We supply machines to lift makers. Several of them still bend and weld door panels by hand, and can't find people for it.
Please design a robotic line that bends flat blanks into lift door leaves, welds in the stiffeners and stacks the leaves.

1. Volume: 8 lines a year.
2. Leaves: 480 to 550 mm wide, up to 2,100 mm long, mild or stainless steel up to 2 mm, up to 50 kg finished. All four edges are flanged.
3. Stiffeners: up to 900 mm long and 40 mm high, five kinds ready at a time.
4. Output: one leaf every two minutes over two shifts. A new leaf width needs no hand tools.
5. Blanks arrive in stacks of up to 900 kg and must be loaded clear of moving machines. Leaves go out by fork truck.
6. Space: 14 by 8 m of indoor concrete floor.
7. Mass: at most 16 t in all, and no single lift over 8 t.
8. Supply: 400 V three-phase and air at 6 bar. Robot controllers, welding power sources and fences are ordered separately; end your cables at sockets or in the floor duct.
9. Customers own handling tools with ISO 9409-1-125-6-M10 flanges. The heavy handling robots must take them.
10. If power or air fails, nothing may fall. EN 12622 and EN ISO 10218 apply.
11. Robot drives must be replaceable from general suppliers for 15 years, without depending on one robot brand.
12. Works cost: at most €700,000 a line.
13. The maker is a general machine builder. It has turning, milling, grinding, gear cutting, sheet and plate work, welding, painting and polymer printing. Its regular suppliers do sand, investment and die casting, forging, moulding, extrusion, spring making and heat treatment.

## Design

**What one leaf asks of the line**

1. **Bending force.** The worst sheet is 2 mm stainless at about 700 MPa. Over a 16 mm vee it asks 1.4 × 700 × 2² / 16 = 245 N/mm, or 515 kN over 2,100 mm.
2. **Handling load.** A blank of about 2,200 × 700 × 2 mm weighs 24 kg. A finished leaf of 50 kg plus a clamp gripper of about 75 kg makes 125 kg, so I rate the handling arms at 165 kg.

**Two minutes a leaf**

3. **Three leaves in work at once.** A single station with one arm on a track would bend, weld and stack in turn, and the times would add up. I use a roller conveyor of three 2,400 mm sections. Arm A feeds the press, arm B sets stiffeners, two slim arms weld and arm C stacks. At 70 rpm the 50 mm rollers run at 11 m/min, so a leaf changes section in 13 s.
4. **Our own arms, with bought drives.** Complete bought robots would tie spares to one brand. One heavy arm, built three times per line, gives 24 a year. With J2 at its limit of 76° it reaches 312 + 1,043 + 1,300 = 2,655 mm from J1 to the wrist.

**A press for short and long edges**

5. **Hydraulic ram, 1,000 kN.** The same sheet over the whole 3,200 mm bed would ask 784 kN. Two 180 mm bores need 1,000,000 / (2 × 25,447) = 19.6 MPa. Two screw drives of 500 kN each would strain the cost target. The pump's 28 l/min bends at 9 mm/s; the ram falls fast by its own weight through prefill valves.
6. **C-frames of 50 mm S355.** At the throat each is 720 mm deep, with 500 kN acting 1,000 mm from the section's middle. Bending gives 500 × 10⁶ / (4.32 × 10⁶) = 116 MPa and tension adds 14 MPa.
7. **Three tool stations.** Each end has 840 mm of vee dies for short edges; arm A stands in front of the far one, so 2,100 mm leaves use the near one. Between them, slotted rails carry movable dies. The backgauge sets its fingers 10 to 510 mm behind the bend line.

**Carrying weight at full stretch**

8. **Wrist motors at the elbow.** Three 12.5 kg motors at the wrist would load J3 with about 460 N m more. Concentric shafts through the forearm drive the wrist instead. With the hand hanging, the iron tube, 140 mm across its rear end and 118 mm inside, sees (165 + 60) × 9.81 × 943 / 133,000 = 16 MPa at rest.
9. **Spring balancer on J2.** Arm and 165 kg ask an estimated 10,700 N m at full stretch. With J2 at 76°, two nested springs give 87 N/mm × 226 mm × 0.214 m = 4,200 N m, which leaves 6,500. The worst pose is near 40° with the forearm level: the arm still asks about 9,000 N m there, and the springs give 87 × 97 × 0.180 = 1,500, which leaves 7,500.
10. **Axes against their drives:**
   - Heavy J1: carries no weight; 5,350 N m rated serves acceleration.
   - Heavy J2: an estimated 7,500 N m at rest with the hand hanging, and 165 × 9.81 × 0.45 = 730 more with it straight out. 30 N m × 210, less losses, gives 5,350 N m rated; the reducer bears 11,000 at peak.
   - Heavy J3: with the hand straight out the payload asks 165 × 9.81 × 1.75 = 2,800 N m, plus the forearm; 5,100 rated.
   - Heavy J4 and J5: 1,050 N m each; 125 kg hung 0.45 m off asks 550. J6 has 750.
   - Slim J2: an estimated 650 N m at level stretch, against 540 rated and 1,350 peak. It may pass through that pose but not dwell there. Welding is slow, so the torque along the far seams is still to be worked out; if it stays above 540, the motor must grow.
   - Cart: 950 N, against about 215 N of rolling drag at 1,100 kg.

**Holding a leaf of any width**

11. **Centring by one belt.** Two separate air cylinders would need a mechanical link and fixed stops for each width. In each section both slides are clamped to opposite runs of one toothed belt, so they close alike from 750 to 370 mm. The servo gives 9 N m / 0.0255 m = 350 N; sliding a 50 kg leaf at a friction of 0.3 takes 150 N. Its brake keeps the leaf clamped.
12. **Toes under the finished leaf.** Suction alone would trust welded leaves to a vacuum. Arm C's jaws put toes under the leaf, between the rollers. Open, they leave 610 mm between toes; shut, 420 mm between fingers.
13. **Suction for blanks.** Six cups of 470 N hold a 235 N blank. All heavy arms have tool changers with a swivel, so no cable winds round J6.

**Feeding stiffeners and blanks**

14. **Two feeders of three tiers.** The posts stand outside the belts, 1,030 mm apart, with 54 mm between a belt and the beam above. One gearmotor drives all three tiers, which saves cost; the belts slide under stopped stiffeners.
15. **Cart on rails.** It travels 930 mm between loading and working ends. At the outer bearing each 30 mm axle sees 2,700 N × 164 mm / 2,651 mm³ = 167 MPa with 900 kg on the deck.

**Making eight lines a year**

- Frames are sawn sections and cut plate, welded. No press tools pay at this number.
- Heavy arm links are sand-cast in grey or ductile iron, one pattern each. Most milled faces carry 3 mm of stock; seats under overhung screw heads are low pads, ground.
- The slim lower arm and forearm are cast in A356 to spare J2.
- Slim elbow caps, hoods and wrist shells, 16 of each a year, are printed in ASA; a mould would not pay.
- Wrist spur gears are 42CrMo4, hobbed and hardened.
- Bought: motors, reducers, bevel sets, bearings, guides, hydraulic pump and valves, changers, torches. One gearmotor type serves conveyor, feeders and cart.
- Arm cables rise through hollow J1 reducers and follow the lower arm. Conveyor, feeder and cart-switch cables end at the floor duct.

**Assembly and service**

1. Weld and paint the frames.
2. Build the press: frame, backgauge, dies, tank and pump, cylinders and ram, covers, cabinet, hood.
3. Build each heavy arm from the base to the elbow, then main motors, balancer, wrist shafts, forearm, wrist, hand, wrist motors, tool and harness.
4. Tension the belts in their slots, place the stations and then the arms, connect the supplies, and test every stop.
5. For service, prop the arm first, as its brakes sit in the motors; the main motors then come off with their keyed pinions.

**Check against the brief**

- Volume, 8 a year: met by process choice.
- Leaf width: met, 420 to 610 mm. Length: met on the conveyor, with 2,340 mm between stop bars; leaves overhang the 1,500 mm pallets by 300 mm at each end.
- Flanges on all edges: **missed as tooled.** For long edges the vee line has gaps of up to 328 mm, the 800 mm punches would strike flanges that already stand, and no gauge finger meets a leaf in the end stations. The rails need more dies, the punches must be divided, and the backgauge needs more fingers.
- Leaf mass: within the rating, 125 of 165 kg, but not yet shown for J2. In the worst pose even 125 kg may ask 7,500 - 40 × 9.81 × 1.99 = 6,700 N m of J2, and 550 more with the hand straight out. Both exceed its rated torque, so the arm may pass there but not dwell. Its effective torque over a whole cycle must be calculated before release; above 5,350 N m, J2 needs a larger motor.
- Stiffeners: size and six kinds met in the feeders. **Pick-up is missed as drawn** and is to be tested anew: the 100 mm cups need a flat that wide, at most two of six land on a 900 mm stiffener, and the open ones must be shut off. Arm B needs a gripper of its own, with smaller cups in line and in each a valve that opens on touch, as the changer brings the gripper only one valve signal.
- Two minutes a leaf: to be tested, as is torch reach to the far corners. Width change without tools: met on the conveyor and grippers, missed in the press, where screws hold the punches and dies that a new width would change. Hand levers must replace those screws, with catches for loosened punches.
- Blank stacks: 900 kg isn't shown yet. With the stack centred, the axles' 167 MPa is a little over half the yield of normalised C45 at this thickness, some 305 MPa, but they turn under load: their fatigue strength at the bearings must be checked, also with the stack off centre, and thicker axles fitted if it falls short. **Reaching them is missed:** the deck's near edge is 3,170 mm from arm A's axis, beyond its 2,655 mm. Track and ball table must be rearranged before building.
- Loading clear of machines: to be tested with the new track position. Fork-truck removal: met, as forks enter between the pallets' runners.
- Floor: the machines as drawn take about 12.3 × 7.1 m at rest. For the whole line 14 × 8 m isn't shown: the fence must limit the arms' swing, the control cabinets still need a place, and the moved track must be laid out with them.
- Mass: met by estimate, 14 t in all and 6.9 t for the press.
- Supply: 400 V met for the press, and 6 bar for grippers and end stops; the arms' cables end at sockets. The line's own cabinet, with the inverters and the centring servos' amplifiers, is still to be designed, as is the cart cable's run from its chain to the duct.
- ISO flange: met at J6. The changer's tool half repeats its screws and pilot, but has no pin hole. It must get one for tools that are located by a pin; 18 mm access holes now stand in the places between its screws, so one of them must give way, and the robot's half must then be screwed on before the tool half is coupled to it.
- Nothing falls: **missed at the full rating,** the rest to be tested. J2's brake holds 35 × 210 = 7,350 N m, against an estimated 6,700 with 125 kg but 7,500 with 165 kg. With the hand straight out these become 7,250, which leaves almost no margin, and 8,200. J2 needs a larger brake, its margin to be worked out within the reducer's 11,000 N m. The jaws shut without power, and valves hold the ram, but a burst hose between them and the cylinders would drop it: the holding valves must sit on the cylinders. Vacuum holding time is to be tested.
- Safety standards: to be tested. The ram has a light guard and two-channel stops.
- Replaceable drives: standard motors and reducer size classes serve this; 15-year supply is to be confirmed.
- €700,000: not costed; the parts list must be priced before release. Welded sections, shared castings, like conveyor sections and one gearmotor type serve it.

**Open points**

The model below doesn't show these changes yet.

- Release waits for J2's brake and the ram's valves, for safety.
- It also waits for the press tooling, track and table, arm B's gripper and the line's own cabinet, as no leaf can be finished without them.
- It waits for the levers and catches too, as they belong to the same tooling.
- Still to be worked out before release: the torque of J2 on the heavy and slim arms, the cart axles' fatigue strength and the works cost. The changer's pin hole is to be added too.

design.py (build123d, millimetres) builds the pieces and their assembly, and ends with product, the parts list, where each made piece names the folder of its shop programs. Its other words: bodies: what moves as one, the first standing still; joins: how the copies of a body hold; joints: a tree, each at 0 in the pose drawn; loops: pins that close a linkage; couples: gears, screws, belts and cables; springs: their two ends; order: each copy with the way it comes from, and how far; show: about six seconds of the product at work; stands: false if it is held, hung or bolted down; mounted: what a wall, door or bench holds; yearly: how many are made in a year; spec: the ratings, loads, sizes and flows of such a product; drives: what moves each axis; tools: tool points with their payload; harnesses: wires and cables with their ends, holds and runs, cut to length. Part 1 of 9:

FILE: design.py
"""Robotic door panel bending and welding line: press brake, three heavy arms, two welding arms, conveyor, feeders, cart and stands."""
import math
from collections import defaultdict, namedtuple
from functools import cache

from build123d import *


# ---------------------------------------------------------------- sizes used everywhere
YEARLY = 8  # lines a year
STOCK, GRINDING = 3, 0.4  # allowance on castings, for the mill and for the grinder
HOLDING_D = 7  # holes that hold a large casting on the machine
PILOT_PLAY = 0.06  # a spigot is this much smaller than its bore
PRESS, AXLE_PRESS = 0.04, 0.06  # a shaft is this much larger than the hub that is pressed on it
SHRINK = {8: 0.024, 9: 0.027, 14: 0.04, 16: 0.045, 20: 0.055, 24: 0.055, 32: 0.065, 35: 0.07, 50: 0.07}
RING_PRESS = 0.02  # and a bearing's outer ring than its N7 seat
CLEAR = {3: 3.4, 4: 4.5, 5: 5.5, 6: 6.6, 8: 9, 10: 11, 12: 13.5, 16: 17.5, 20: 22}  # clearance holes, ISO 273
PITCH = {3: 0.5, 4: 0.7, 5: 0.8, 6: 1, 8: 1.25, 10: 1.5, 12: 1.75, 16: 2, 20: 2.5, 22: 1.5, 24: 3}
HEAD = {3: (5.5, 2.5), 4: (7, 3), 5: (8.5, 4), 6: (10, 5), 8: (13, 6), 10: (16, 8), 12: (18, 10), 16: (24, 14), 20: (30, 17)}  # ISO 4762: head, key
NUT = {5: (8, 4.7), 6: (10, 5.2), 8: (13, 6.8), 10: (16, 8.4), 12: (18, 10.8), 16: (24, 14.8), 20: (30, 18)}  # ISO 4032: across flats, height
MODULE, BACKLASH = 2, 0.2  # all spur gears
STEEL, SHEET, IRON, DUCTILE = "mild steel S235", "steel DC01", "cast iron", "ductile iron"
C45, GEAR_STEEL, SHAFTING = "steel C45", "alloy steel 42CrMo4", "hardened shaft steel"  # shafting is sold ground to h6, solid and hollow
ALU, CAST_ALU, EXTRUDED = "aluminium 6061-T6", "aluminium A356", "aluminium 6063-T6"
YELLOW, BLACK, GREY, PALE, WHITE = "#f2e625 paint", "#141416 paint", "#77777a paint", "#dedde2 paint", "#f4f4f4 paint"
RED, BLUE, LILAC, CYAN, GREEN = "#b21e28 paint", "#3a60d2 paint", "#b9b9f0 paint", "#00e6ee paint", "#0c7412 paint"
UP, DOWN, EAST, WEST, NORTH, SOUTH = (0, 0, 1), (0, 0, -1), (1, 0, 0), (-1, 0, 0), (0, 1, 0), (0, -1, 0)
CENTRE = [(0, 0)]


def rect(u0, u1, v0, v1):
    return [(u0, v0), (u1, v0), (u1, v1), (u0, v1)]


def centred(w, h):
    return rect(-w / 2, w / 2, -h / 2, h / 2)


def octagon(u0, u1, v0, v1, c):
    return [(u0 + c, v0), (u1 - c, v0), (u1, v0 + c), (u1, v1 - c), (u1 - c, v1), (u0 + c, v1), (u0, v1 - c), (u0, v0 + c)]


def on_circle(d, angles, at=(0, 0)):
    return [(at[0] + d / 2 * math.cos(math.radians(a)), at[1] + d / 2 * math.sin(math.radians(a))) for a in angles]


def spaced(count, start=None):
    return [(180 / count if start is None else start) + 360 * k / count for k in range(count)]


def grid(us, vs):
    return [(u, v) for u in us for v in vs]


def both(v):
    return (-v, v)


def both_sides(axis, spots):
    return {"+" + axis: spots, "-" + axis: spots}


# A face or bore machined on a casting: the side that the cutter comes from, its centre, diameter, floor, depth of cut,
# the hole already there, and the spigot that is left standing.
Seat = namedtuple("Seat", "side at d floor rise hole spigot", defaults=(STOCK, 0, 0))
# A servomotor with brake and absolute encoder: flange square and thickness, length, encoder cap, pilot, shaft, bolt circle, screw, grams.
Motor = namedtuple("Motor", "name square flange length cap pilot shaft reach circle screw grams")
# A reducer: case diameter and length, pilot and its depth, case screws (circle, size, number), output diameter and face,
# output screws (circle, size, angles), through bore, ratio, grams. "tapped" cases are screwed from behind.
Reducer = namedtuple("Reducer", "name d length pilot sunk circle screw count out_d face out_circle out_screw angles bore ratio grams tapped", defaults=(False,))
# A saddle for a cable tie, or an earthing post: where it stands, the way out of that face, and the way that the cable runs.
Saddle = namedtuple("Saddle", "at up along")
SADDLE_HEIGHT, SADDLE_SCREW = 9, 13
STOP_BLOCK, MOTOR_PLATE_REACH = (40, 12, 34), 92  # the end stop of every slide, and the plate of every gearmotor
# A motor's socket, for one plug with power, brake and encoder: angled M23 from this flange size up, Micro-Fit below.
ROUND_SOCKET_FROM, ROUND_SOCKET_OUT, ROUND_SOCKET_MOUTH, FLAT_SOCKET_OUT = 130, 22, 50, 7
Pillow = namedtuple("Pillow", "name shaft height bolts screw foot width")
Guide = namedtuple("Guide", "name size rail height width length holes screw pitch sunk")

# ---------------------------------------------------------------- heavy arm: x forward, y to its left, origin under its foot
HEAVY_ARMS = {"A": (0, 0, -90), "B": (3460, -3570, 90), "C": (7340, -3570, 90)}  # x, y, heading
SHOULDER, LOWER_ARM, ELBOW_UP, FOREARM, FLANGE_OUT = (312, 670), 1075, 225, 1280, 215
ELBOW = (SHOULDER[0], SHOULDER[1] + LOWER_ARM)
WRIST = (ELBOW[0] + FOREARM, ELBOW[1] + ELBOW_UP)
MAIN_MOTOR = Motor("AC servomotor 5.5 kW 400 V, 30 N m, with 35 N m brake and absolute encoder", 174, 18, 190, 30, 114.3, 32, 60, 200, 12, 29000)
WRIST_MOTOR = Motor("AC servomotor 2.5 kW 400 V, 11 N m, with 15 N m brake and absolute encoder", 130, 12, 205, 24, 110, 24, 50, 145, 8, 12500)
MAIN_KEY, DRAW_BOLT, DRAW_WEB = (10, 3, 15, 55), 10, 15  # key DIN 6885 A 10 x 8: width, height over the shaft, from, to; the bolt in the shaft's centre hole
# The reducers' insides and bolt patterns are those of their size classes
RV1 = Reducer("hollow cycloidal reducer 320C, 210 to 1", 470, 66, 400, 25, 436, 12, 12, 390, 95, 350, 16, (30, 60, 90, 120, 150, 210, 232, 330), 100, 210, 80000)
RV2 = Reducer("cycloidal reducer 450E, 210 to 1", 370, 86, 290, 22, 335, 12, 12, 280, 100, 215, 16, spaced(8), 0, 210, 62000)
RV3 = Reducer("cycloidal reducer 320E, 201 to 1", 310, 33, 240, 55, 280, 12, 12, 230, 40, 180, 16, spaced(8), 0, 201, 36000)
RV4 = Reducer("hollow cycloidal reducer 100C, 61 to 1", 212, 42, 140, 18, 184, 10, 8, 190, 64, 160, 10, (-42, -20, 20, 42, 138, 160, 200, 222), 40, 61, 11000, True)
RV5 = Reducer("cycloidal reducer 100N, 36 to 1", 176, 30, 135, 10, 156, 8, 10, 130, 37, 100, 10, spaced(8), 0, 36, 6500)
RV6 = Reducer("cycloidal reducer 60N with ISO 9409-1 flange, 31 to 1", 200, 38, 150, 10, 180, 8, 8, 160, 50, 125, 10, spaced(6), 0, 31, 7500)
# base
BASE_HALF, BASE_NOTCH, BASE_FOOT, BASE_BODY, BASE_DECK, BASE_WALL = 325, (255, 165), 45, 150, 200, 22
FOOT_BOLTS = [(sx * a, sy * b) for sx in both(1) for sy in both(1) for a, b in ((282, 215), (215, 282))]
SOCKET_BOX, SOCKET_FACE = rect(20, 260, 15, 185), -410
PANEL_SCREWS, PANEL_SOCKETS, PANEL_UNION = grid((31, 249), (26, 174)), [(95, 120), (185, 120)], (75, 62)
SOCKET_THREAD, SOCKET_OUT = 32, 62
BASE_SEATS = [Seat("+z", (0, 0), 506, BASE_DECK, STOCK, 380), Seat("+z", (0, 0), RV1.pilot, 168, 32, RV1.pilot - 2 * STOCK),
              Seat("-z", (0, 0), 880, 0, STOCK, 500)]
BASE_HOLDING = both_sides("z", grid(both(120), both(288)))
# turret
DISC_D, DISC = 570, (290, 340)
J1_MOTOR_AT, J1_MOTOR_SEAT, J1_PAD = (15, -135), 465, 24
RING_D, RING = 430, (-45, 35)
CAN_Y, TRUNNION, TRUNNION_D, LEFT_WALL = 197, (-305, SHOULDER[1]), 40, (360, 394)
RIGHT_CHEEK = [(-245, 325), (270, 325), (440, 520, 40), (300, 878, 40), (-150, 775, 60), (-372, 712, 45), (-340, 600, 60), (-245, 480, 60)]
CHEEK_RIM, CHEEK_RIM_OUT = [(-254, 751), (-149, 781), (173, 855), (181, 822), (-141, 748), (-245, 719)], 20  # the flange along the right cheek's top edge
LEFT_CHEEK = [(-225, 300), (130, 300), (130, 520, 30), (-335, 740, 45), (-378, 640, 45), (-225, 470, 60)]
TURRET_SEATS = [Seat("-z", (0, 0), RV1.out_d, DISC[0] + 5, 5 + STOCK, 90), Seat("+z", J1_MOTOR_AT, 250, J1_MOTOR_SEAT, GRINDING),
                Seat("+z", J1_MOTOR_AT, MAIN_MOTOR.pilot, J1_MOTOR_SEAT - 6, 6, MAIN_MOTOR.pilot - 2 * GRINDING),
                Seat("+y", SHOULDER, 400, RING[1], STOCK, 280), Seat("+y", SHOULDER, RV2.pilot, RING[1] - 24, 24, RV2.pilot - 2 * STOCK),
                Seat("-y", SHOULDER, 256, RING[0] + 18, STOCK, 100), Seat("-y", SHOULDER, MAIN_MOTOR.pilot, RING[1] - 23, 40, 108),
                Seat("-y", TRUNNION, TRUNNION_D + 6, RING[1] + 1, 40, TRUNNION_D), Seat("+y", TRUNNION, TRUNNION_D + 6, LEFT_WALL[0] - 1, 40, TRUNNION_D),
                *(Seat(side, TRUNNION, TRUNNION_D + 9, floor, 2, TRUNNION_D + 6) for side, floor in (("-y", 1), ("+y", LEFT_WALL[1] - 1)))]
TURRET_SADDLE = Saddle((95, LEFT_WALL[0], 445), SOUTH, (0.6, 0, 0.8))
TURRET_EARTH, PANEL_EARTH = Saddle((-40, 105, DISC[1]), UP, SOUTH), (155, 60)
CHEEK_HOLDING = [(165, 835), (-340, 695), (-230, 355), (160, 355)]
TURRET_HOLDING = both_sides("z", [(245, 80), (-170, 340), (-240, -90), (60, -250)]) | {"-y": CHEEK_HOLDING, "+y": CHEEK_HOLDING + on_circle(146, spaced(4, 0), SHOULDER)}
# lower arm, about J2: height, rear, front, right, left
ARM_ROWS = [(20, -118, 122, 134, 262), (195, -100, 126, 134, 284), (305, -98, 125, 48, 304), (385, -102, 125, 48, 312), (700, -120, 124, 142, 315),
            (880, -130, 128, 207, 321), (1040, -132, 132, 209, 321)]
ARM_WALL, HUB_POCKET, HUB_COVER_D, HUB_COVER_T, CABLE_EYE = 14, 256, 290, 3, 56
HUBS = ((0, 330, 130, 265, RV2), (LOWER_ARM, 324, 205, 325, RV3))  # height, diameter, inner and outer face, reducer
HUB_FLOOR, HUB_LEDGE, HUB_SCREWS = 35, 18, on_circle(274, (0, 180, 60, 300))
CRANK, CRANK_PIN_D, EARS = -215, 35, ((150, 175), (219, 244))
ARM_SEATS = [seat for z, _, inner, outer, r in HUBS for seat in (
    Seat("-y", (0, z), r.out_d, inner + 5, 5 + STOCK, 60), Seat("+y", (0, z), HUB_COVER_D + 2, outer - HUB_LEDGE, HUB_LEDGE + (0 if z else 14), HUB_POCKET - 10))] + [
    Seat("+y", (CRANK, 0), CRANK_PIN_D, EARS[0][0] - 1, 96, CRANK_PIN_D - 2 * STOCK)]
ARM_HOLDING = both_sides("y", grid(both(100), [860]) + grid(both(80), [420]))
STOP_LUG, STOP_LUG_Y = [(100, 222), (170, 222), (185, 240), (185, 290), (100, 310)], (10, 120)
EQUIPMENT_HOLES = grid((-70, 95), (450, 610, 770))
# balancer, about its trunnions
CAN_D, CAN_WALL, CAN_REAR, CAN_FRONT, CAN_BOSS, CAN_CAP, ROD_D = 284, 12, -175, 258, 160, 30, 45
ROD_LENGTH, EYE_REACH = 468, 54
CAN_BLOCK, CAN_CORNER, CAN_BLOCK_FROM = 150, 78, 214  # the octagonal block at the can's front: half its width, its corners, its rear face
CAN_SCREWS, CAN_SINK = on_circle(290, spaced(8)), (18, 11)
SPRING, INNER_SPRING, SPRING_FREE, SPRING_FITTED = (23, 245, 4.75), (18, 188, 6.25), 412, 386  # wire, outside, coils; wound to opposite hands
TRUNNION_SCREWS, CRANK_SCREWS, BUSH_DEPTH = on_circle(66, spaced(4, 0)), grid(both(26), [0]), 22
CAN_SEATS = [Seat("+x", (0, 0), 344, CAN_FRONT, STOCK, 240), *(Seat(side, (0, 0), TRUNNION_D + 6, s * (CAN_BOSS - BUSH_DEPTH), BUSH_DEPTH, 0) for side, s in (("+y", 1), ("-y", -1)))]
CAN_HOLDING = {"+x": on_circle(230, spaced(4))}
# elbow case, about J3
GEAR_CASE, GEAR_CASE_HALF, GEAR_ROOM, J3_DRUM, ELBOW_POCKET_FLOOR = (128, 240), 136, (144, 222), (45, 170), 172
GEAR_TEETH, PINION_TEETH, GEAR_WIDTH = 64, 32, 14
GEAR_AT = {"J6": 148, "J5": 182, "J4": 202}  # rear face of each pair
THRUST_HUB, HUB_D = 4, {"J5": 38, "J6": 23, "train": 27}  # these gears' hubs bear on the inner ring of the bearing behind them
WRIST_MOTOR_ANGLES = {"J4": 135, "J5": 45, "J6": 225}
WRIST_MOTORS = {j: on_circle(MODULE * (GEAR_TEETH + PINION_TEETH), [a], (0, ELBOW_UP))[0] for j, a in WRIST_MOTOR_ANGLES.items()}
BRIDGE, BRIDGE_SCREWS = (166, 178), [(0, -76), (0, 76)]
FOREARM_SCREWS, GEAR_MOUTH = on_circle(226, spaced(8)), 180
ELBOW_SEATS = [Seat("+y", (0, 0), 326, J3_DRUM[1], STOCK, 230), Seat("+y", (0, 0), RV3.pilot, J3_DRUM[1] - 58, 58, RV3.pilot - 2 * STOCK),
               Seat("-y", (0, 0), 250, J3_DRUM[0], GRINDING), Seat("+y", (0, 0), MAIN_MOTOR.pilot, J3_DRUM[0] - 1, 26, 108),
               Seat("+x", (0, ELBOW_UP), 270, GEAR_CASE[1], STOCK, 170), Seat("+x", (0, ELBOW_UP), GEAR_MOUTH, GEAR_ROOM[1] - 1, 19, GEAR_MOUTH - 2 * STOCK),
               Seat("+x", (0, ELBOW_UP), 32 - RING_PRESS, GEAR_ROOM[0] - 7, 7, 26),
               *(Seat("-x", uv, WRIST_MOTOR.pilot, GEAR_ROOM[0] + 1, 17, 104) for uv in WRIST_MOTORS.values())]
ELBOW_SADDLES = [Saddle((GEAR_CASE[0], 100, 175), WEST, SOUTH), Saddle((165, -GEAR_CASE_HALF, 170), SOUTH, UP)]
ELBOW_EARTH = Saddle((205, -GEAR_CASE_HALF, 300), SOUTH, DOWN)
ELBOW_HOLDING = both_sides("x", [(90, 333), (-108, 315), (-114, -90), (162, -24)]) | {"+y": [(213, 324), (-85, 0), (0, -85), (215, -87)]}
# forearm, along its own z
FOREARM_LENGTH, FOREARM_D, FOREARM_WALL, FOREARM_FLANGE = 752, 136, 9, 20
CONDUIT_D, CONDUIT_UP, CONDUIT_CLAMPS = 40, 104, (130, 295, 460, 625)
CONDUITS, CLAMP_SHELL = ("A", "B"), CONDUIT_UP - FOREARM_D / 2 - 8  # arm C has its tool cable tied to saddles on the same pads
FOREARM_SADDLES = [Saddle((0, FOREARM_D / 2 + 8, z + 6), NORTH, UP) for z in CONDUIT_CLAMPS]
FOREARM_SEATS = [Seat("-z", (0, 0), 248, 0, 6, 0, GEAR_MOUTH - 2 * PILOT_PLAY), Seat("-z", (0, 0), 65 - RING_PRESS, 1, 7, 56),
                 Seat("+z", (0, 0), 222, FOREARM_LENGTH, STOCK, 100), Seat("+z", (0, 0), RV4.pilot, FOREARM_LENGTH - 20, 20, 112)]
FOREARM_HOLDING = both_sides("z", on_circle(260, spaced(4)))
SHAFTS = {"J4": (50, 40, 202, 1030), "J5": (35, 25.2, 168, 1240), "J6": (20, 0, 137, 1258)}  # outside, inside, from and to ahead of J3
QUILL_BUSH, STEADY_AT = (26, 20), 690  # J6's front bearing in the J5 shaft, and its steady at mid span
# wrist, about the crossing of J4, J5 and J6
WRIST_FLANGE = GEAR_CASE[1] + FOREARM_LENGTH + RV4.face - FOREARM
BARREL_D, BARREL_HALF, CHEEK, SIDE_CASE, SIDE_WALL, SIDE_HALF = 176, 45, (-112, -77), (62, 106), 25, 52
TRAIN_TEETH, TRAIN_WIDTH = 28, 16
TRAIN = [-k * MODULE * TRAIN_TEETH for k in range(3)]
TRAIN_BEARING, TRAIN_BEARING_WIDTH, CROSS_SHAFT_FROM = SIDE_CASE[0] + 2, 20.6, 15  # the inner face of the train's bearings, and the cross shafts' inner ends
TRAIN_COLLAR = (26, 3)  # on the train's shafts, inside their bearings: diameter and thickness
J6_SEAT = RV6.face - FLANGE_OUT
SIDE_SCREWS, SIDE_COVER_SCREWS, CHEEK_SCREWS = grid(both(41), (-104, -130)), grid(both(41), (22,)), on_circle(152, spaced(4))
BEVEL_J5, BEVEL_J6, MITRE = (27.5, 50, 0.76), (18.75, 30, 0.74), (21, 21, 0.7)  # pinion and wheel radius at the heel, toe's share
BEVEL_GAP, BEVEL_RIM, J5_PINION_HUB = 0.3, 3, (21, 14)  # the hub's radius and length
# The J5 shaft's front bearing stands right behind its pinion, at the bottom of the neck's tapered bore
NECK_BORE, NECK_SEAT = (72, 64), Seat("-x", (0, 0), 62 - RING_PRESS, -BEVEL_J5[1] - BEVEL_GAP - BEVEL_RIM - J5_PINION_HUB[1], 16, 57)
WRIST_SEATS = [Seat("-x", (0, 0), 200, WRIST_FLANGE, STOCK, 66),
               Seat("-y", (0, 0), 180, -BARREL_HALF, STOCK, 105), Seat("-y", (0, 0), RV5.pilot, 11 - BARREL_HALF, 11, 108),
               Seat("+y", (0, 0), 35, SIDE_CASE[0] - 9, 8, 0)]
# The mitre gears' room is closed by a roof and a hump, which the barrel is stepped to clear; the side gear case stands on milled pads
MITRE_ROOF, MITRE_ROOM, MITRE_HUMP, BARREL_STEP_D = -98, (48, 12, 36), (58, 6), 160  # room and hump: diameter, and from where across the hand
SIDE_PADS = [Seat("+y", (0, TRAIN[2]), MITRE_HUMP[0] + 4, SIDE_CASE[0], STOCK, 34), *(Seat("+y", uv, 22, SIDE_CASE[0]) for uv in SIDE_SCREWS)]
HAND_SEATS = [Seat("-z", (0, 0), 210, J6_SEAT, STOCK, 60), Seat("-z", (0, 0), RV6.pilot, J6_SEAT + 11, 11, 66),
              Seat("+y", (0, 0), RV5.out_d, CHEEK[1] - 5, 5, 0), *SIDE_PADS, Seat("-y", (0, 0), 124, CHEEK[0] + 12, 12, 30)]
HAND_HOLDING = both_sides("y", on_circle(168, (0, 70, 110, 180)))

# ---------------------------------------------------------------- risers of the heavy arms
RISER_HEIGHT, RISER_TOP, RISER_TOP_T, RISER_LEG, RISER_LEG_AT, RISER_PAD, RISER_PAD_T, RISER_PAD_AT = 330, 680, 30, 120, 270, 280, 20, 328
RISER_SADDLE = Saddle((-190, 90, 0), UP, EAST)
RISER_PAD_HOLES = [(105, 105), (105, -100), (-100, 105)]

# ---------------------------------------------------------------- welding arm: x forward, y to its left, origin under its foot
WELDING_ARMS = {"D": (2305, 40, -90), "E": (4685, 85, -90)}
PEDESTAL_HEIGHT, PEDESTAL_TOP, PEDESTAL_FOOT, PEDESTAL_T, PEDESTAL_POST = 400, 400, 500, 20, 70
W_SHOULDER, W_LOWER_ARM, W_ELBOW_UP, W_FOREARM = (125, 425), 800, 210, 1125
W_ELBOW = (W_SHOULDER[0], W_SHOULDER[1] + W_LOWER_ARM)
W_WRIST = (W_ELBOW[0] + W_FOREARM, W_ELBOW[1] + W_ELBOW_UP)
MOTOR_100 = Motor("AC servomotor 1.5 kW 400 V, 4.8 N m, with 7 N m brake and absolute encoder", 100, 10, 125, 14, 80, 16, 35, 115, 6, 4600)
MOTOR_80 = Motor("AC servomotor 0.75 kW 400 V, 2.4 N m, with 3.8 N m brake and absolute encoder", 80, 8, 112, 14, 70, 14, 30, 90, 5, 2800)
MOTOR_60 = Motor("AC servomotor 0.2 kW 230 V, 0.64 N m, with 1.3 N m brake and absolute encoder", 60, 7, 82, 12, 50, 9, 24, 70, 4, 1200)
MOTOR_40 = Motor("AC servomotor 0.1 kW 230 V, 0.32 N m, with 0.35 N m brake and absolute encoder", 40, 5, 70, 10, 30, 8, 25, 46, 3, 480)
# Reducers of the usual size classes
WV1 = Reducer("hollow cycloidal reducer 40C, 120 to 1", 226, 30, 182, 22, 206, 8, 8, 172, 42, 146, 8, (18, 44, 70, 196, 222, 248, 274, 300), 44, 120, 9000)
WV2 = Reducer("cycloidal reducer 42N, 141 to 1", 166, 34, 125, 24, 146, 8, 8, 115, 44, 88, 10, spaced(6), 0, 141, 6000)
WV3 = Reducer("cycloidal reducer 25N, 126 to 1", 136, 28, 102, 22, 119, 6, 8, 92, 36, 68, 8, spaced(6), 0, 126, 3300)
WV4 = Reducer("hollow cycloidal reducer 6C, 64 to 1", 148, 24, 118, 8, 134, 6, 4, 122, 40, 105, 6, spaced(6), 24, 64, 3000, True)
WV5 = Reducer("strain wave reducer unit 17, 80 to 1", 80, 19, 58, 5, 69, 4, 6, 48, 25, 36, 5, spaced(4), 0, 80, 650)
WV6 = Reducer("strain wave reducer unit 14 with ISO 9409-1 flange, 50 to 1", 72, 20, 50, 3, 62, 4, 4, 52, 34, 40, 6, spaced(4), 0, 50, 600, True)
W_DECK, W_FOOT, W_FOOT_BOLTS, W_SOCKET_FACE, W_SOCKET_BOX = 200, 22, grid(both(118), both(118)), -150, rect(-50, 50, 45, 145)
W_PANEL_SCREWS, W_SOCKET, W_INLET = grid(both(40), (55, 135)), (0, 115), (0, 73)
W_BASE_SEATS = [Seat("+z", (0, 0), 244, W_DECK, STOCK, 170), Seat("+z", (0, 0), WV1.pilot, W_DECK - 19, 19, WV1.pilot - 2 * STOCK),
                Seat("-z", (0, 0), 390, 0, STOCK, 220)]
W_BASE_HOLDING = both_sides("z", grid(both(128), both(92)))
W_DISC, W_J1_MOTOR_AT, W_J1_SEAT, W_RING, W_BACK = (237, 256), (-35, 61), 312, (-55, 5), 12
W_COVER = [(-105, 300), (200, 300), (200, 508), (70, 508), (25, 535), (-105, 535)]  # side view
W_COVER_OUT, W_COVER_WALL, W_COVER_SCREWS = 162, 5, [(-93, 470), (-93, 521), (22, 521), (188, 496)]
W_TURRET_SEATS = [Seat("-z", (0, 0), WV1.out_d, W_DISC[0] + 5, 5, 44), Seat("+z", W_J1_MOTOR_AT, MOTOR_100.pilot, W_J1_SEAT - 5, 5, MOTOR_100.pilot - 2 * GRINDING),
                  Seat("-y", W_SHOULDER, 178, W_RING[0], STOCK, 115), Seat("-y", W_SHOULDER, WV2.pilot, W_RING[0] + 26, 26, 74),
                  Seat("+y", W_SHOULDER, MOTOR_100.pilot, W_RING[0] + 25, 35, 74)]
W_TURRET_HOLDING = both_sides("y", [(55, 504), (-70, 515), (-90, 270), (185, 312)])
W_ARM_ROWS = [(10, 62, -203, -100), (95, 56, -204, -104), (190, 47, -205, -110), (640, 43, -205, -112), (725, 46, -204, -110), (790, 50, -198, -110)]  # height, half depth, right, left
W_ARM_WALL, W_HUB_FLOOR, W_HUB_LEDGE = 8, 21, 5
W_HUBS = ((0, 164, -94, -206, WV2, 116), (W_LOWER_ARM, 140, -105, -206, WV3, 96))  # height, diameter, inner and outer face, reducer, pocket
W_HUB_COVER_D, W_HUB_SCREWS = 134, on_circle(124, (0, 180))
W_ARM_SEATS = [seat for z, _, inner, outer, r, room in W_HUBS for seat in (
    Seat("+y", (0, z), r.out_d, inner - 5, 5, 40), Seat("-y", (0, z), W_HUB_COVER_D + 1, outer + W_HUB_LEDGE, W_HUB_LEDGE, room))]
W_ARM_HOLDING = both_sides("y", grid(both(24), (110, 715)))
W_ELBOW_BOX, W_J3_SEAT, W_J4_PLATE, W_J4_MOTOR_DOWN = (-74, 45), -30, (105, 135), 46
W_CAP_OUT, W_CAP_SCREWS, W_SADDLE, W_BOW = 116, grid(both(54), [0]), Saddle((W_J4_PLATE[0], -48, 132), WEST, NORTH), -420
W_TURRET_EARTH, W_ELBOW_EARTH = Saddle((130, W_RING[1], 322), NORTH, WEST), Saddle((W_J4_PLATE[0], 44, 130), WEST, NORTH)
# The hood behind the elbow's plate, and the shell round the wrist's motor
W_HEAD_HALF, W_HEAD_CORNER = 77, 42  # the octagonal head that carries J4
W_HOOD_WALL, W_HOOD_SKIRT, W_HOOD_SCREWS = 3, 74, grid([sum(W_J4_PLATE) / 2], both(20))
W_HOOD_ROWS = [(2, -44, 72, 224, 20), (34, -56, 91, 234, 30), (62, -68, 91, 246, 32), (96, -81, 88, 290, 43), (141, -81, 81, 290, 43), (172, -77, 77, 286, 42)]  # along x: right, left, top, corners
W_SHELL_REAR, W_SHELL_WALL, W_SHELL_SCREWS = -47, 3, grid([48], both(11))
W_ELBOW_SEATS = [Seat("-y", (0, 0), 150, W_ELBOW_BOX[0], STOCK, 90), Seat("-y", (0, 0), WV3.pilot, W_ELBOW_BOX[0] + 24, 24, WV3.pilot - 2 * STOCK),
                 Seat("+y", (0, 0), MOTOR_80.pilot, W_J3_SEAT - 21, 21, 64),
                 Seat("+x", (0, W_ELBOW_UP), 172, W_J4_PLATE[1], STOCK, 0), Seat("+x", (0, W_ELBOW_UP), WV4.pilot, W_J4_PLATE[1] - 10, 10, 0),
                 Seat("-x", (0, W_ELBOW_UP - W_J4_MOTOR_DOWN), MOTOR_60.pilot, W_J4_PLATE[0] + 5, 5, 0)]
W_ROOT = W_J4_PLATE[1] + WV4.face - W_FOREARM  # the forearm's rear face, from the wrist
W_FORE_ROWS = [(W_ROOT + 8, -41, 41, 41), (-505, -43, 43, 43), (-400, -88, 48, 45), (-240, -100, 50, 46), (-112, -100, 44, 46)]  # along x: right, left, half height
W_SEAMS, W_FORK, W_FORK_WALL, W_BELT_Y, W_J5_MOTOR_X = {-730: 43, -505: 44.5}, (-100, -58), 8, -82, -160
W_SIDE_SCREWS, W_WINDOW_SCREWS = grid((-195, -55), both(34)), grid((-205, -120), [0])
W_FOREARM_SEATS = [Seat("+y", (0, 0), WV5.pilot, W_FORK[1] - 6, 6, 30),
                   Seat("-y", (W_J5_MOTOR_X, 0), MOTOR_40.pilot, W_FORK[1] + 1, 9, 24),
                   Seat("-x", (0, 0), WV4.out_d + 4, W_ROOT, GRINDING)]
W_FOREARM_HOLDING = both_sides("y", grid([-85], both(36)) + grid([-700], both(18)))
W_WRIST_EYE, W_WRIST_EYE_AT, W_TORCH_EYE, W_TORCH_EYE_AT = 15, (-112, 29, 0), 30, (-166, 0)
W_HAND_WALL, W_HAND_PLATE, W_HAND_HALF, W_HAND_LEFT = (-33, -26), (42, 54), 37.5, 37
T5_TEETH, T5_WIDTH = 20, 10
T5_D = T5_TEETH * 5 / math.pi - 0.85

# ---------------------------------------------------------------- grippers: origin at the tool flange, x along the frame, z up
# The tool changer's two halves: thickness of the robot's half and of both, the gripper's screws, and the module that passes air and signals
CHANGER_D, CHANGER_MASTER, CHANGER_LOCK, CHANGER, CHANGER_SCREWS, CHANGER_MODULE = 160, 28, 36, 50, on_circle(RV6.out_circle, spaced(6, 0)), (35, 150)
# Its swivel, which stands still with the hand: top and bottom, screws, sockets, and the height of its cable clamp
SWIVEL, SWIVEL_SCREWS, SWIVEL_PORTS, SWIVEL_CLAMP = (RV6.length - RV6.face, 14), on_circle(RV6.circle, (0, 180)), grid(both(12), [-142]), -165
ADAPTER, ADAPTER_FLANGE, ADAPTER_SCREWS = 96, 12, on_circle(40, spaced(4))
LADDER_PLATE, LADDER_LENGTH, LADDER_HALF, PROFILE = (288, 208, 12), 1390, 84, 40
LADDER_SCREWS, CUPS, CUP_STEM, VALVE_AT = grid(both(120), both(LADDER_HALF)), grid((-640, 0, 640), both(LADDER_HALF)), 120, 480
# clamp gripper: it holds leaves from 420 to 600 wide
CLAMP_DISC, CLAMP_PLATE, CLAMP_WINDOW, CLAMP_BEAM, CLAMP_HALF, CLAMP_END, CLAMP_SPAN = 30, (570, 300, 12), (130, 235, 85), (40, 70), 130, 590, 770
CLAMP_WEB_T, CLAMP_TIP, WING, WING_T = 20, 18, (200, 450), 8
JAW_AT, JAW_STROKE, JAW_RAIL_X, JAW_BAR, JAW_SHOE_T, JAW_FINGER, JAW_TOE = 320, 140, CLAMP_END + CLAMP_WEB_T / 2, (60, 1160), 8, (80, 40, 172), (45, 8)
JAW_CYLINDER_X, JAW_BARREL, JAW_ROD_END, JAW_LUG_T = 180, (52, 200), 350, 12
JAW_CYLINDER_SCREWS = grid(both(16), (45, 135))
RAIL_15 = Guide("profile rail 15 with carriage", 15, 15, 28, 34, 60, (26, 26), 4, 60, 5)
SLIDE_RAIL, JAW_VALVE = 248, (70, 44, 45)  # the jaws and the conveyor's centring slides run on like rails
JAW_RAIL_START = JAW_AT + 40 - SLIDE_RAIL

# ---------------------------------------------------------------- roller conveyor: three like sections along x
CONVEYOR_AT, SECTION, SECTIONS, CONVEYOR_HALF, RAIL_TOP, RAIL = (800, -1510), 2400, 3, 480, 760, (50, 80)
LEG, LEGS_AT, BRACE_Z, CROSS_Z = 60, (340, 2030), 190, 640
ROLLER_PITCH, ROLLER_D, ROLLER_HALF, ROLLER_WALL, DRIVEN_ROLLER = 200, 50, 410, 2, 9
ROLLERS = [ROLLER_PITCH * (k + 0.5) for k in range(SECTION // ROLLER_PITCH)]
PILLOW_20 = Pillow("pillow block KP004, shaft 20", 20, 28, 80, 8, 9, 20)
ROLLER_Z = RAIL_TOP + PILLOW_20.height
PULLEY_D, PULLEY_LENGTH, PULLEY_AT, BELT_ROWS, BELT_T, BELT_WIDTH = 46, 46, 514, (8, 23, 38), 3, 12  # belts under the guard
PULLEY_RIB_D, BELT_TRACK = 51, 13  # each belt runs between two ribs
GEARMOTOR_D, GEARMOTOR_LENGTH, GEARMOTOR_Z, GEARMOTOR_SHAFT, GEARMOTOR_SCREWS = 104, 330, ROLLER_Z - ROLLER_PITCH, 74, on_circle(80, spaced(4))
AT10_TEETH, AT10_LENGTH, AT10_ROWS, AT10_WIDTH, AT10_BACK = 16, 56, (14, 42), 25, 2  # toothed belts of feeders and cart
TAKE_UP, SLOT_PLAY = 4, 0.5  # their motors and head shafts slide this far each way in slots, to tension them
DIMPLE, DIMPLE_DEPTH, SET_SCREW_SEAT = 8.2, 2.2, 3  # where a driving pulley's set screw stands in its shaft
AT10_D = AT10_TEETH * 10 / math.pi - 1.86
# centring unit, about its middle: two rails with side rollers close on the leaf, from 750 to 370 apart
CENTRING_AT, CARRIERS, CARRIER, CARRIER_UNDER, CENTRING_CLEAR, CENTRING_STROKE = (1000, 1000, 1200), (-400, 0, 400), (50, 30), 715, 370, 190
SIDE_ROLLER, SIDE_ROLLERS, GUIDE_BAR, GUIDE_Z, POST_X, POST_D = (40, 30), (-400, -200, 200, 400), (30, 12), 838, 442, 25
GUIDE_Y, SLIDE_Y, SLIDE_T, SLIDE_TOP = (CENTRING_CLEAR + SIDE_ROLLER[0]) / 2, 120, 10, CARRIER_UNDER - RAIL_15.height
SLIDE_RAIL_START = SLIDE_Y - RAIL_15.length / 2 + 1
CENTRING_BELT_X, CENTRING_PULLEY_Y, CENTRING_FLANGE_Z, CENTRING_SCREWS, BRACKET_WIDTH = 100, 400, 582, on_circle(70, spaced(4)), 90
CENTRING_BELT_Z, BELT_CLAMP, BELT_CLAMP_SCREWS = CENTRING_FLANGE_Z + GEARMOTOR_SHAFT - AT10_LENGTH + AT10_ROWS[1], (30, 56), grid([0], both(16))
BELT_CLAMP_X = [side * CENTRING_BELT_X + (AT10_D + AT10_BACK) / 2 for side in both(1)]  # on the near and the far slide
# end stop between the last two rollers
STOP_X, STOP_BAR, STOP_TOP, STOP_STROKE, STOP_SEAT, STOP_BODY, STOP_SCREWS = 2200, (60, 15, 800), 800, 25, 697, (48, 112, 76), grid([0], both(20))
CHAIN_GUARD = [(511, 822), (574, 822), (574, 722)]  # y, z
GUARD_SCREWS, GUARD_Z = (200, 1200, 2200), 738
# ---------------------------------------------------------------- stiffener feeders: belts along y
FEEDERS = {"Feeder 1": (2050, -3865), "Feeder 2": (4560, -3865)}
FEEDER_HALF, FEEDER_LEG, FEEDER_TOP, FEEDER_FOOT, FEEDER_BRACE, FEEDER_TIE_X = (490, 1165), 70, 830, 62, 190, -250
LANES = (-470, -295, 295, 470)
# The tiers hang from posts outside the lanes, so that stiffeners up to 1,000 long and 45 high pass
LANE_POST, LANE_POSTS, LANE_POST_FOOT, LANE_DROP = (30, 50), ((-1105, 2), (430, 2), (1060, 1)), 780, 10  # each post: y, and the highest tier that it carries
TIER_RISE, FEEDER_MOTOR_Y, CART_MOTOR_BACK = 167.3, 1270, 165.5  # they give the toothed belts a whole number of teeth
TIERS = [(935 + k * TIER_RISE, -1290 - 30 * k, length) for k, length in enumerate((2560, 2560, 2050))]  # height, tail pulley, length
LANE_BEAM, LANE_PULLEY_D, LANE_BELT, LANE_GAP, SHAFT_HALF, FEEDER_MOTOR_Z = (60, 110), 90, (3, 36), 56, 545, TIERS[0][0] - 170
LANE_CROWN, TAIL_SLOT = (7, 0.5), (-20, 10)  # a lane pulley's level middle, each way, and the fall to its edges; the tail pulley's take-up
TIER_PULLEY_X, FEEDER_MOTOR_X = -543, -FEEDER_HALF[0] - FEEDER_LEG / 2  # the tiers' drive lies outside the posts
PART_STOPS = (125, 5, 5)  # how far each tier's stop stands beyond its head shaft: the lowest tier delivers clear of the one above
# ---------------------------------------------------------------- blank cart on its track
CART_AT, CART_TURN, GAUGE, TRACK, TRACK_TOP = (-365, -5370), -5.4, 2060, 2220, 120
DECK, DECK_AT, DECK_TOP, DECK_T, DECK_SKIRT, CART_TRAVEL = (1790, 1260), 1580, 215, 4, 100, 930
PILLOW_30 = Pillow("pillow block KP006, shaft 30", 30, 38, 106, 10, 16, 26)
AXLE_PAD, AXLES, DECK_RIB, DECK_RIB_AT = 15, (DECK_AT - 450, DECK_AT + 450), (60, 80), 130
AXLE_PAD_WIDTH, INNER_PILLOWS, AXLE_PLAY = 50, 600, 3  # two pillow blocks inside each wheel, and the axle's room in the wheel's bracket
AXLE_PILLOWS = DECK[0] / 2 - DECK_T - AXLE_PAD_WIDTH / 2
AXLE_Z = DECK_TOP - DECK_T - AXLE_PAD - PILLOW_30.height
CART_EYE, TRAY_OVERHANG = (240, 186), 130
# The brackets round the wheels, which guard them and catch the axles' ends: inside of the web, thickness, height, screws, and half widths of web, root and foot
BRACKET_OUT, BRACKET_T, BRACKET_HEIGHT, BRACKET_SCREWS, BRACKET_HALVES = GAUGE / 2 + 26, 6, 60, both(148), (80, 115, 165)
SWITCH_BAR, SWITCH_BAR_Z, SWITCHES, SWITCH_BAR_SCREWS, TRACK_TIES = (280, 820), (45, 118), (370, 680, 775), (310, 560), (30, 1045)
SWITCH_BARS = (0, 1400)  # how far along the rail the bars of the loading and of the working end are set
TRACK_FEET, TRACK_FOOT_AT, CHAIN_X, CHAIN_BEND, CHAIN_END, CART_MOTOR = (620, 1240, 1860, 2160), 860, -1165, 930, 2000, (260, DECK_TOP - DECK_T - MOTOR_PLATE_REACH)
# ---------------------------------------------------------------- ball table, gripper stand, pallets
TABLE_AT, TABLE_TURN, TABLE_TILT, TABLE_HEIGHT, TABLE, TABLE_T, TABLE_LEGS = (-460, -2047), 28, (12.2, 17.3), 437, (740, 1890), 6, (280, 880)
TABLE_BALLS = grid((-275, -185, 30, 250), [-795 + 228 * k for k in range(8)])
TABLE_STOPS = [(330, -800), (330, 830), (-150, -915), (200, -915)]
STAND_AT, STAND_HALF, STAND_TUBE, STAND_FRONT, STAND_SLOPE = (1270, 980), (500, 570), 40, 290, 17.5
# Two spare suction grippers lie loose across two rests on the slope, their middle rungs against stop blocks. They are built of the same tubes and square plates.
STAND_MIDDLE, STAND_TIE, SPARE_Y, SPARE_TUBE, SPARE_PLATE, SPARE_PLATE_T = 70, 390, -55, 30, 220, 10
Spare = namedtuple("Spare", "x plates side length")  # its middle across the slope, plates side by side at each end, the piece that its sides are, and their length
SPARES = {"Wide": Spare(-215, 2, "Stand cross tube", 2 * STAND_HALF[0] - STAND_TUBE), "Narrow": Spare(293, 1, "Tie tube", 825)}
SPARE_RUNGS = both((SPARE_PLATE + SPARE_TUBE) / 2)
SPARE_SCREWS, SPARE_CUPS, ISLAND_Y = grid(both(55), [0]), grid(both(85), [60]), -25
PALLETS, PALLET, PALLET_DECK, RUNNER = ((5283, -4117), (7911, -4117)), 1500, 6, (150, 170)

# ---------------------------------------------------------------- press brake, 1,000 kN by 3,200: x forward from the bending line, y along the bed
PRESS_AT, BED_HALF, BED_T, BED_TOP, SOLE, TABLE_TOP = (-1570, -1243), 1600, 60, 830, 20, 870
FRAME_Y, FRAME_REAR, FRAME_TOP, THROAT = (1410, 1460), -1360, 2330, (-640, 1420)
DIE, DIE_VEE, DIE_LENGTH, SHORT_DIE_LENGTH, SHORT_DIE_AT = (50, 120), 16, 420, 160, -700
# Three tool stations: H-section blocks with a vee insert at either end, and between them a dark rail with the blue and short dies
DIE_BLADE, DIE_RAIL_HEIGHT, DIE_SLOT, DIE_INSERT, DIE_BLOCK_SLOT, DIE_FOOT_SLOT, DIE_RAIL_LENGTH, DIE_GRIPS = 22, 75, 20, 25, 15, 18, 375, 75
DIE_BLOCKS, DARK_RAILS, BLUE_DIES = (-1600, -1178, 758, 1180), (-752, -376, 0, 376), (-440, 10)
RAM_BEAM, RAM_HALF, RAM_TOP, RAM_STROKE = (1400, 1700), 1250, 2630, 197
HOLDER, HOLDER_LENGTH, HOLDER_STEP, PUNCH_T, PUNCH_TIP, PUNCH_LENGTH = (40, 110), 150, 40, 12, 1180, 800
HOLDERS = [-1500 + 200 * k for k in range(16)]
HOLDER_SCREW_X, HOLDER_SCREWS, CLAMP_SCREW_Z, PUNCH_ANGLE = -19, both(55), 1312, 84
CLAMP_T, LEVER_Z = 15, 1345
# cylinders, guides, tank and backgauge
CYLINDER_Y, BARREL, BARREL_Z, PISTON_ROD_D, PISTON, GLAND_SPIGOT, SHOE_T = 1435, (220, 180.2), (1820, 2177), 160, 70, 60, 30
BARREL_LEAD = (5, 1.5)  # lead-in of 17 degrees for the seals, ISO 3601-2
FRAME_FRONT = -BARREL[0] / 2
GLAND_T, GLAND_SCREWS, ROD_SCREWS = 25, on_circle(200, spaced(16, 0)), grid(both(50), both(30))
HEAD_GROOVE, HEAD_GROOVE_ANGLE, PISTON_RELIEF = 10, 60, 1  # the depth and angle of the head's weld groove, and how far the piston's foot stands back from the bore
HEAD_T, PREFILL_SCREWS, PREFILL_UP, PREFILL_REACH, GLAND_GROOVE = 50, on_circle(108, spaced(4)), 150, 60, (86, 20, 26.5)
SUCTION_AT, SUCTION_UP, SUCTION_SCREWS, DIP = (-540, 1270), 50, grid(both(45), [0]), 185
RAIL_55 = Guide("profile rail 55 with carriage", 53, 44, 80, 100, 166, (75, 75), 12, 240, 20)
RAIL_25 = Guide("profile rail 25 with carriage", 25, 22, 40, 48, 84, (35, 35), 6, 120, 7)
RAM_GUIDE_Y, RAM_RAIL, RAM_CARRIAGES, GUIDE_PLATE, SCALE_Y, SCALE_Z = 1200, (1620, 700), (1900, 2230), (1080, 1600, 40), 1115, (1850, 2200)
TANK_X, TANK_Z, TANK_LID_T, REAR_WALL_TOP, HOOD_Y, HOOD_TOP, FILLER_AT = (-1280, -250), (1580, 1800), 12, 2250, (-307, 603), 2110, (-1140, 480)
HOOD_X, HOSE_SADDLES, HOSE_SADDLE_Z = (-1240, -300), {"down": 1365, "up": 1295}, 2230
PUMP_FOOT, PUMP_AT, PUMP_SCREWS, VALVE_BLOCK_AT, VALVE_BLOCK_SCREWS = 23, (-760, -40), grid(both(105), both(127)), (-480, 380), grid(both(85), both(70))
GAUGE_Y, GAUGE_Z, GAUGE_X, GAUGE_STROKE, GAUGE_BEARER, GAUGE_LEAD, GAUGE_SCREW_Z, GAUGE_FINGERS = 1380, 880, -950, 500, (-1330, 990), 10, 885, both(600)
GAUGE_RAIL = GAUGE_STROKE + RAIL_25.length
GAUGE_NUT_SCREWS, GAUGE_PILLOW_X, GAUGE_MOTOR_X = on_circle(52, spaced(4)), -1130, -1215
# covers, cabinet and lamp
SIDE_PANEL = [(-30, 1638.5), (-750, 1638.5), (-750, FRAME_Y[1] + 1.5), (-800, FRAME_Y[1] + 1.5)]
CYLINDER_COVER = [(-70, 1641), (110, 1641), (170, 1581), (170, 1295), (115, 1240), (45, 1240)]
PANEL_FRAME_SCREWS = grid([-782], (2090, 2290))
COVER_Z, COVER_HEIGHT, COVER_SCREWS, CHIN_TILT, CHIN_HEIGHT = 1775, 725, (1850, 2425), 15, 235
CABINET_X, CABINET_OUT, CABINET_Z, DOOR_Z, CABINET_T = (-1185, -380), -2003, (305, 2045), 465, 3
CABINET_SCREWS, CABINET_GLAND = grid((-1130, -720), (530, 1950)), (-1000, 1900)
DOOR_VENTS, DOOR_SWITCH, DOOR_HANDLE, HINGES = [(-545, 1860), (-1010, 660)], (-545, 1520), [(-430, 960), (-430, 1360)], (640, 1830)
CONTROLS = {"Press controller": (-1000, 1500), "Servo amplifier": (-1000, 1000), "Pump starter": (-800, 1000), "Isolator": DOOR_SWITCH}
LOW_GLAND, PENDANT_EYE, RAM_CABLE_Z = (-920, 480), (-90, -47, 0), 1470
SHELF_SADDLES = {"mains": Saddle((-680, 1100, 4), UP, NORTH), "pump": Saddle((-1155, 1150, 4), UP, NORTH)}
LID_SADDLES = {key: Saddle((x, y, TANK_LID_T), UP, NORTH) for key, x, y in (("lid pump", -420, -560), ("lid near", -900, -1180), ("lid lamp", -800, -950), ("lid front", -270, -870), ("lid far", -270, 200))}
RAM_SADDLES = {key: Saddle((-BED_T / 2, y, RAM_CABLE_Z), WEST, way) for key, y, way in (("ram middle", -600, SOUTH), ("ram near", -1250, SOUTH), ("ram far", 1250, NORTH))}
GAUGE_SADDLES = {"gauge near": -1050, "gauge far": -300}
DOOR_LOCK, KEEPER_Y, MAINS_HOLE = (-430, 890), -1999, (-700, -1770)
EARTH_STUDS = {"shelf": (-470, 1150), "wall": (-1900, 900), "door": (-1130, 760)}
CONTROL_SCREWS = grid([0], both(140))
GUARD_X, GUARD_Y, GUARD_SPAN, GUARD_ARMS = (CABINET_X[1], 104), 2027, (735, 1747), (790, 1692)
PENDANT_ARM_Y, PENDANT_TOP, PENDANT_TILT, PENDANT, PENDANT_SCREWS = -1770, (172, -1680, 2120), 17, (450, 660, 70), grid((-130, -50), (-110, -170))
LAMP_X, LAMP_TOP, LAMP_REACH, LAMP_TUBE, LAMP_DROP = -190, 2915, 530, 35, 60
LIGHT_GUARD_Y, LIGHT_GUARD_SCREWS = 1720, [(0, 1440), (0, 1500)]

# ---------------------------------------------------------------- wiring
BUNDLES = {"heavy base": 35, "heavy arm": 28, "heavy rear": 16, "tool": 12, "welder base": 27, "welder arm": 23, "welder forearm": 19, "welder hand": 10}  # diameters
AIR_HOSE, TORCH_CABLE, CUP_TIES, TOOL_LOOP = 6, 12, (-230, 180, 420), 1400
SERVO_SIGNALS = (("brake+", "red"), ("brake-", "blue"), ("encoder+", "white"), ("encoder-", "pink"))

# ---------------------------------------------------------------- features, used inside BuildPart
PIECES = {}


def made(name, material, finish, **more):
    """Lists the piece that the function below builds."""
    def listed(function):
        PIECES[name] = {"folder": function.__name__[5:], "material": material, "finish": finish, **more}
        return cache(function)
    return listed


def bought(name, sold_as, finish=None, grams=None, **more):
    def listed(function):
        PIECES[name] = {"bought": sold_as, **({"finish": finish} if finish else {}), **({"grams": round(grams)} if grams else {}), **more}
        return cache(function)
    return listed


def sketch_plane(axis, level):
    """Sketches lie in (y, z) along x, in (x, z) along y, in (x, y) along z."""
    return {"x": Plane.YZ.offset(level), "y": Plane.XZ.offset(-level), "z": Plane.XY.offset(level)}[axis]


def raise_sketch(sketch, axis, start, end, mode):
    extrude(sketch, end - start, dir={"x": EAST, "y": NORTH, "z": UP}[axis], mode=mode)

def boss(axis, d, start, end, at=CENTRE, mode=Mode.ADD):
    with BuildSketch(sketch_plane(axis, start)) as s:
        with Locations(*at):
            Circle(d / 2)
    raise_sketch(s.sketch, axis, start, end, mode)


def bore(axis, d, start, end, at=CENTRE):
    if at:
        boss(axis, d, start, end, at, Mode.SUBTRACT)


def slots(axis, screw, travel, start, end, at, turn=0):
    """They lie along the sketch's first axis, unless they are turned, and are cut close, to leave a seat for head or nut."""
    with BuildSketch(sketch_plane(axis, start)) as s:
        with Locations(*at):
            SlotCenterToCenter(travel, screw + SLOT_PLAY, turn)
    raise_sketch(s.sketch, axis, start, end, Mode.SUBTRACT)


def outline_face(corners, r=0):
    """A polygon with its corners rounded by r, or each by its own third number."""
    with BuildSketch() as s:
        Polygon(*(c[:2] for c in corners), align=None)
        for c in corners:
            if radius := (c[2] if len(c) > 2 else r):
                fillet(s.vertices().sort_by_distance((c[0], c[1], 0))[0], radius)
    return s.face()


def slab(axis, corners, start, end, r=0, mode=Mode.ADD):
    raise_sketch(sketch_plane(axis, start) * outline_face(corners, r), axis, start, end, mode)


def pocket(axis, corners, start, end, r=0):
    slab(axis, corners, start, end, r, Mode.SUBTRACT)


def turned(profile, axis="z", at=(0, 0), mode=Mode.ADD):
    """Revolves (radius, length) points about an axis."""
    along = {"x": Plane((0, *at), NORTH, EAST), "y": Plane((at[0], 0, at[1]), UP, NORTH), "z": Plane((*at, 0), EAST, UP)}[axis]
    revolve(along * (Plane.XZ * outline_face(profile)), Axis(along.origin, along.z_dir), mode=mode)


def lofted(axis, sections, r=0, mode=Mode.ADD):
    """Lofts through (level, corners) sections, straight from one to the next."""
    loft([sketch_plane(axis, level) * outline_face(corners, r) for level, corners in sections], ruled=True, mode=mode)


def ground(seats):
    """Those that no cutter reaches, and that are ground."""
    return [seat for seat in seats if seat.rise == GRINDING or seat.d - seat.hole < 1]


def head_seats(side, r, level):
    """Spot faces for the screws into a reducer's output. The casting overhangs them, so they are cast as low pads and ground."""
    return [Seat(side, uv, HEAD[r.out_screw][0] + 4, level, GRINDING) for uv in output_screws(r)]


def pads(seats):
    for seat in seats:
        boss(seat.side[1], seat.d, seat.floor - 1, seat.floor + seat.rise, [seat.at])


def machine(seats, holding=None):
    """holding: for each side, the holes through which the casting is screwed to the machine's table."""
    for side, spots in (holding or {}).items():
        bore(side[1], HOLDING_D, -2000, 2000, spots)
    for seat in seats:
        top = seat.floor + (seat.rise if seat.side[0] == "+" else -seat.rise)
        turned(rect(seat.spigot / 2, seat.d / 2, seat.floor, top), seat.side[1], seat.at, Mode.SUBTRACT)


def saddle_screw(saddle):
    return tuple(Vector(saddle.at) - Vector(saddle.along) * SADDLE_SCREW)


def saddle_holes(saddles, depth=10):
    for saddle in saddles:
        add(Solid.make_cylinder(2.5, depth, Plane(saddle_screw(saddle), z_dir=-Vector(saddle.up))), mode=Mode.SUBTRACT)


def post_hole(post):
    add(Solid.make_cylinder(3, 11, Plane(post.at, z_dir=-Vector(post.up))), mode=Mode.SUBTRACT)


def plate(corners, t, r=0, holes=()):
    """A flat plate on z = 0; holes are (diameter, centres)."""
    with BuildPart() as p:
        slab("z", corners, 0, t, r)
        for d, at in holes:
            bore("z", d, 0, t, at)
    return p.part


def box_tube(w, h, wall, length, holes=()):
    """A hollow section along z, w along x; holes are (axis, diameter, from, to, centres)."""
    with BuildPart() as p:
        slab("z", centred(w, h), 0, length, 2 * wall)
        pocket("z", centred(w - 2 * wall, h - 2 * wall), 0, length, wall)
        for hole in holes:
            bore(*hole)
    return p.part


def bar(corners, length, holes=()):
    """A solid section along z."""
    with BuildPart() as p:
        slab("z", corners, 0, length)
        for hole in holes:
            bore(*hole)
    return p.part


def pipe(d, inside, length, holes=()):
    """Round bar or tube along z."""
    with BuildPart() as p:
        boss("z", d, 0, length)
        if inside:
            bore("z", inside, 0, length)
        for hole in holes:
            bore(*hole)
    return p.part


def spun(profile, holes=()):
    """A turned piece about z."""
    with BuildPart() as p:
        turned(profile)
        for hole in holes:
            bore(*hole)
    return p.part


def folded(path, t, width, holes=()):
    """Sheet whose middle runs through path, bent at each corner to an inside radius of 1.5 t, and width long in z."""
    corners = [Vector(*c) for c in path]
    ways = [(b - a).normalized() for a, b in zip(corners, corners[1:])]
    sides = []
    for side in both(1):
        edge = []
        for k, c in enumerate(corners):
            a, b = ways[max(k - 1, 0)], ways[min(k, len(ways) - 1)]
            out = c + Vector(-a.Y - b.Y, a.X + b.X) * (side * t / 2 / (1 + a.dot(b)))
            turn = a.cross(b).Z
            edge.append((out.X, out.Y, 0 if abs(turn) < 1e-6 else 1.5 * t if turn * side > 0 else 2.5 * t))
        sides.append(edge)
    return bar(sides[0] + sides[1][::-1], width, holes)


def band(d, distance, t, width):
    """An endless belt on two pulleys of diameter d, at the origin and on +x."""
    with BuildPart() as p:
        with BuildSketch():
            with Locations((distance / 2, 0)):
                SlotCenterToCenter(distance, d + 2 * t)
                SlotCenterToCenter(distance, d, mode=Mode.SUBTRACT)
        extrude(amount=width / 2, both=True)
    return p.part


def mitred(w, h, wall, length, start=(0, 0), end=(0, 0)):
    """A hollow section whose ends rise by the angles (along x, along y)."""
    with BuildPart() as p:
        add(Pos(0, 0, -w - h) * box_tube(w, h, wall, length + 2 * (w + h)))
        for z, angles, keep in ((0, start, Keep.TOP), (length, end, Keep.BOTTOM)):
            split(bisect_by=Plane((0, 0, z), z_dir=(*(-math.tan(math.radians(a)) for a in angles), 1)), keep=keep)
    return p.part


def gear(teeth, width, hole, hub_d=0, hub=0):
    """An involute spur gear on z = 0 with a tooth on +x, and a hub below it."""
    pitch_r = MODULE * teeth / 2
    base_r, root_r, tip_r = pitch_r * math.cos(math.radians(20)), pitch_r - 1.25 * MODULE, pitch_r + MODULE
    involute = lambda r: math.tan(a := math.acos(min(base_r / r, 1))) - a
    half = lambda r: (math.pi * MODULE / 2 - BACKLASH) / (2 * pitch_r) + involute(pitch_r) - involute(r)
    polar = lambda r, a: (r * math.cos(a), r * math.sin(a))
    radii = (root_r, pitch_r, tip_r)
    with BuildPart() as p:
        with BuildSketch():
            with BuildLine():
                for k in range(teeth):
                    a, step = 2 * math.pi * k / teeth, 2 * math.pi / teeth
                    rising, falling = ([polar(r, a + s * half(r)) for r in radii] for s in (-1, 1))
                    ThreePointArc(*rising)
                    Line(rising[-1], falling[-1])
                    ThreePointArc(*falling[::-1])
                    Line(falling[0], polar(root_r, a + step - half(root_r)))
            make_face()
        extrude(amount=width)
        if hub:
            boss("z", hub_d, -hub, 0)
        bore("z", hole, -hub, width)
    return p.part


# ---------------------------------------------------------------- standard parts and bought units
def shrunk(d):
    return d - SHRINK[d]


@cache
def set_screw(d, length):
    with BuildPart() as p:
        turned([(0, -length), (0.35 * d, -length), (d / 2, 0.15 * d - length), (d / 2, 0), (0, 0)])
        pocket("z", on_circle(d / 2 / math.cos(math.radians(30)), spaced(6)), -0.4 * d, 0)
    return p.part


@cache
def cap_screw(d, length):
    head, key = HEAD[d]
    with BuildPart() as p:
        turned([(0, -length), (d / 2, -length), (d / 2, 0), (head / 2, 0), (head / 2, d), (0, d)])
        pocket("z", on_circle(key / math.cos(math.radians(30)), spaced(6)), 0.45 * d, d)
    return p.part


@cache
def hex_nut(d):
    flats, height = NUT[d]
    return plate(on_circle(flats / math.cos(math.radians(30)), spaced(6, 0)), height, holes=[(d, CENTRE)])


@cache
def bearing_ring(inside, outside, width, outer):
    split, groove = inside / 2 + (outside - inside) * 0.16, (outside - inside) * 0.06
    race = lambda gap: [(split + gap, 0), (split + gap, 0.3 * width + gap), (split - groove + gap, 0.3 * width + gap),
                        (split - groove + gap, 0.7 * width - gap), (split + gap, 0.7 * width - gap), (split + gap, width)]
    return spun([(outside / 2, width), (outside / 2, 0), *race(0.05)] if outer else [(inside / 2, width), (inside / 2, 0), *race(0)])


def pillow_block(b):
    """Housing with the outer ring; the shaft lies along z, the foot toward -y."""
    with BuildPart() as p:
        slab("z", rect(-b.bolts / 2 - 10, b.bolts / 2 + 10, -b.height, b.foot - b.height), -b.width / 2, b.width / 2)
        boss("z", 2 * b.height - 4, -b.width / 2, b.width / 2)
        bore("z", b.shaft + 8.1, -b.width / 2, b.width / 2)
        bore("z", b.shaft + 14.1, -4.05, 4.05)
        bore("y", CLEAR[b.screw], -b.height, b.foot - b.height, grid(both(b.bolts / 2), [0]))
    return p.part


def pillow_insert(b):
    r, h = b.shaft / 2, b.width / 2 + 2
    return spun([(r - PRESS / 2, -h), (r + 4, -h), (r + 4, -4), (r + 7, -4), (r + 7, 4), (r + 4, 4), (r + 4, h), (r - PRESS / 2, h)])


def rail_holes(g, length):
    count = int((length - 30) // g.pitch) + 1
    return [(length - (count - 1) * g.pitch) / 2 + k * g.pitch for k in range(count)]
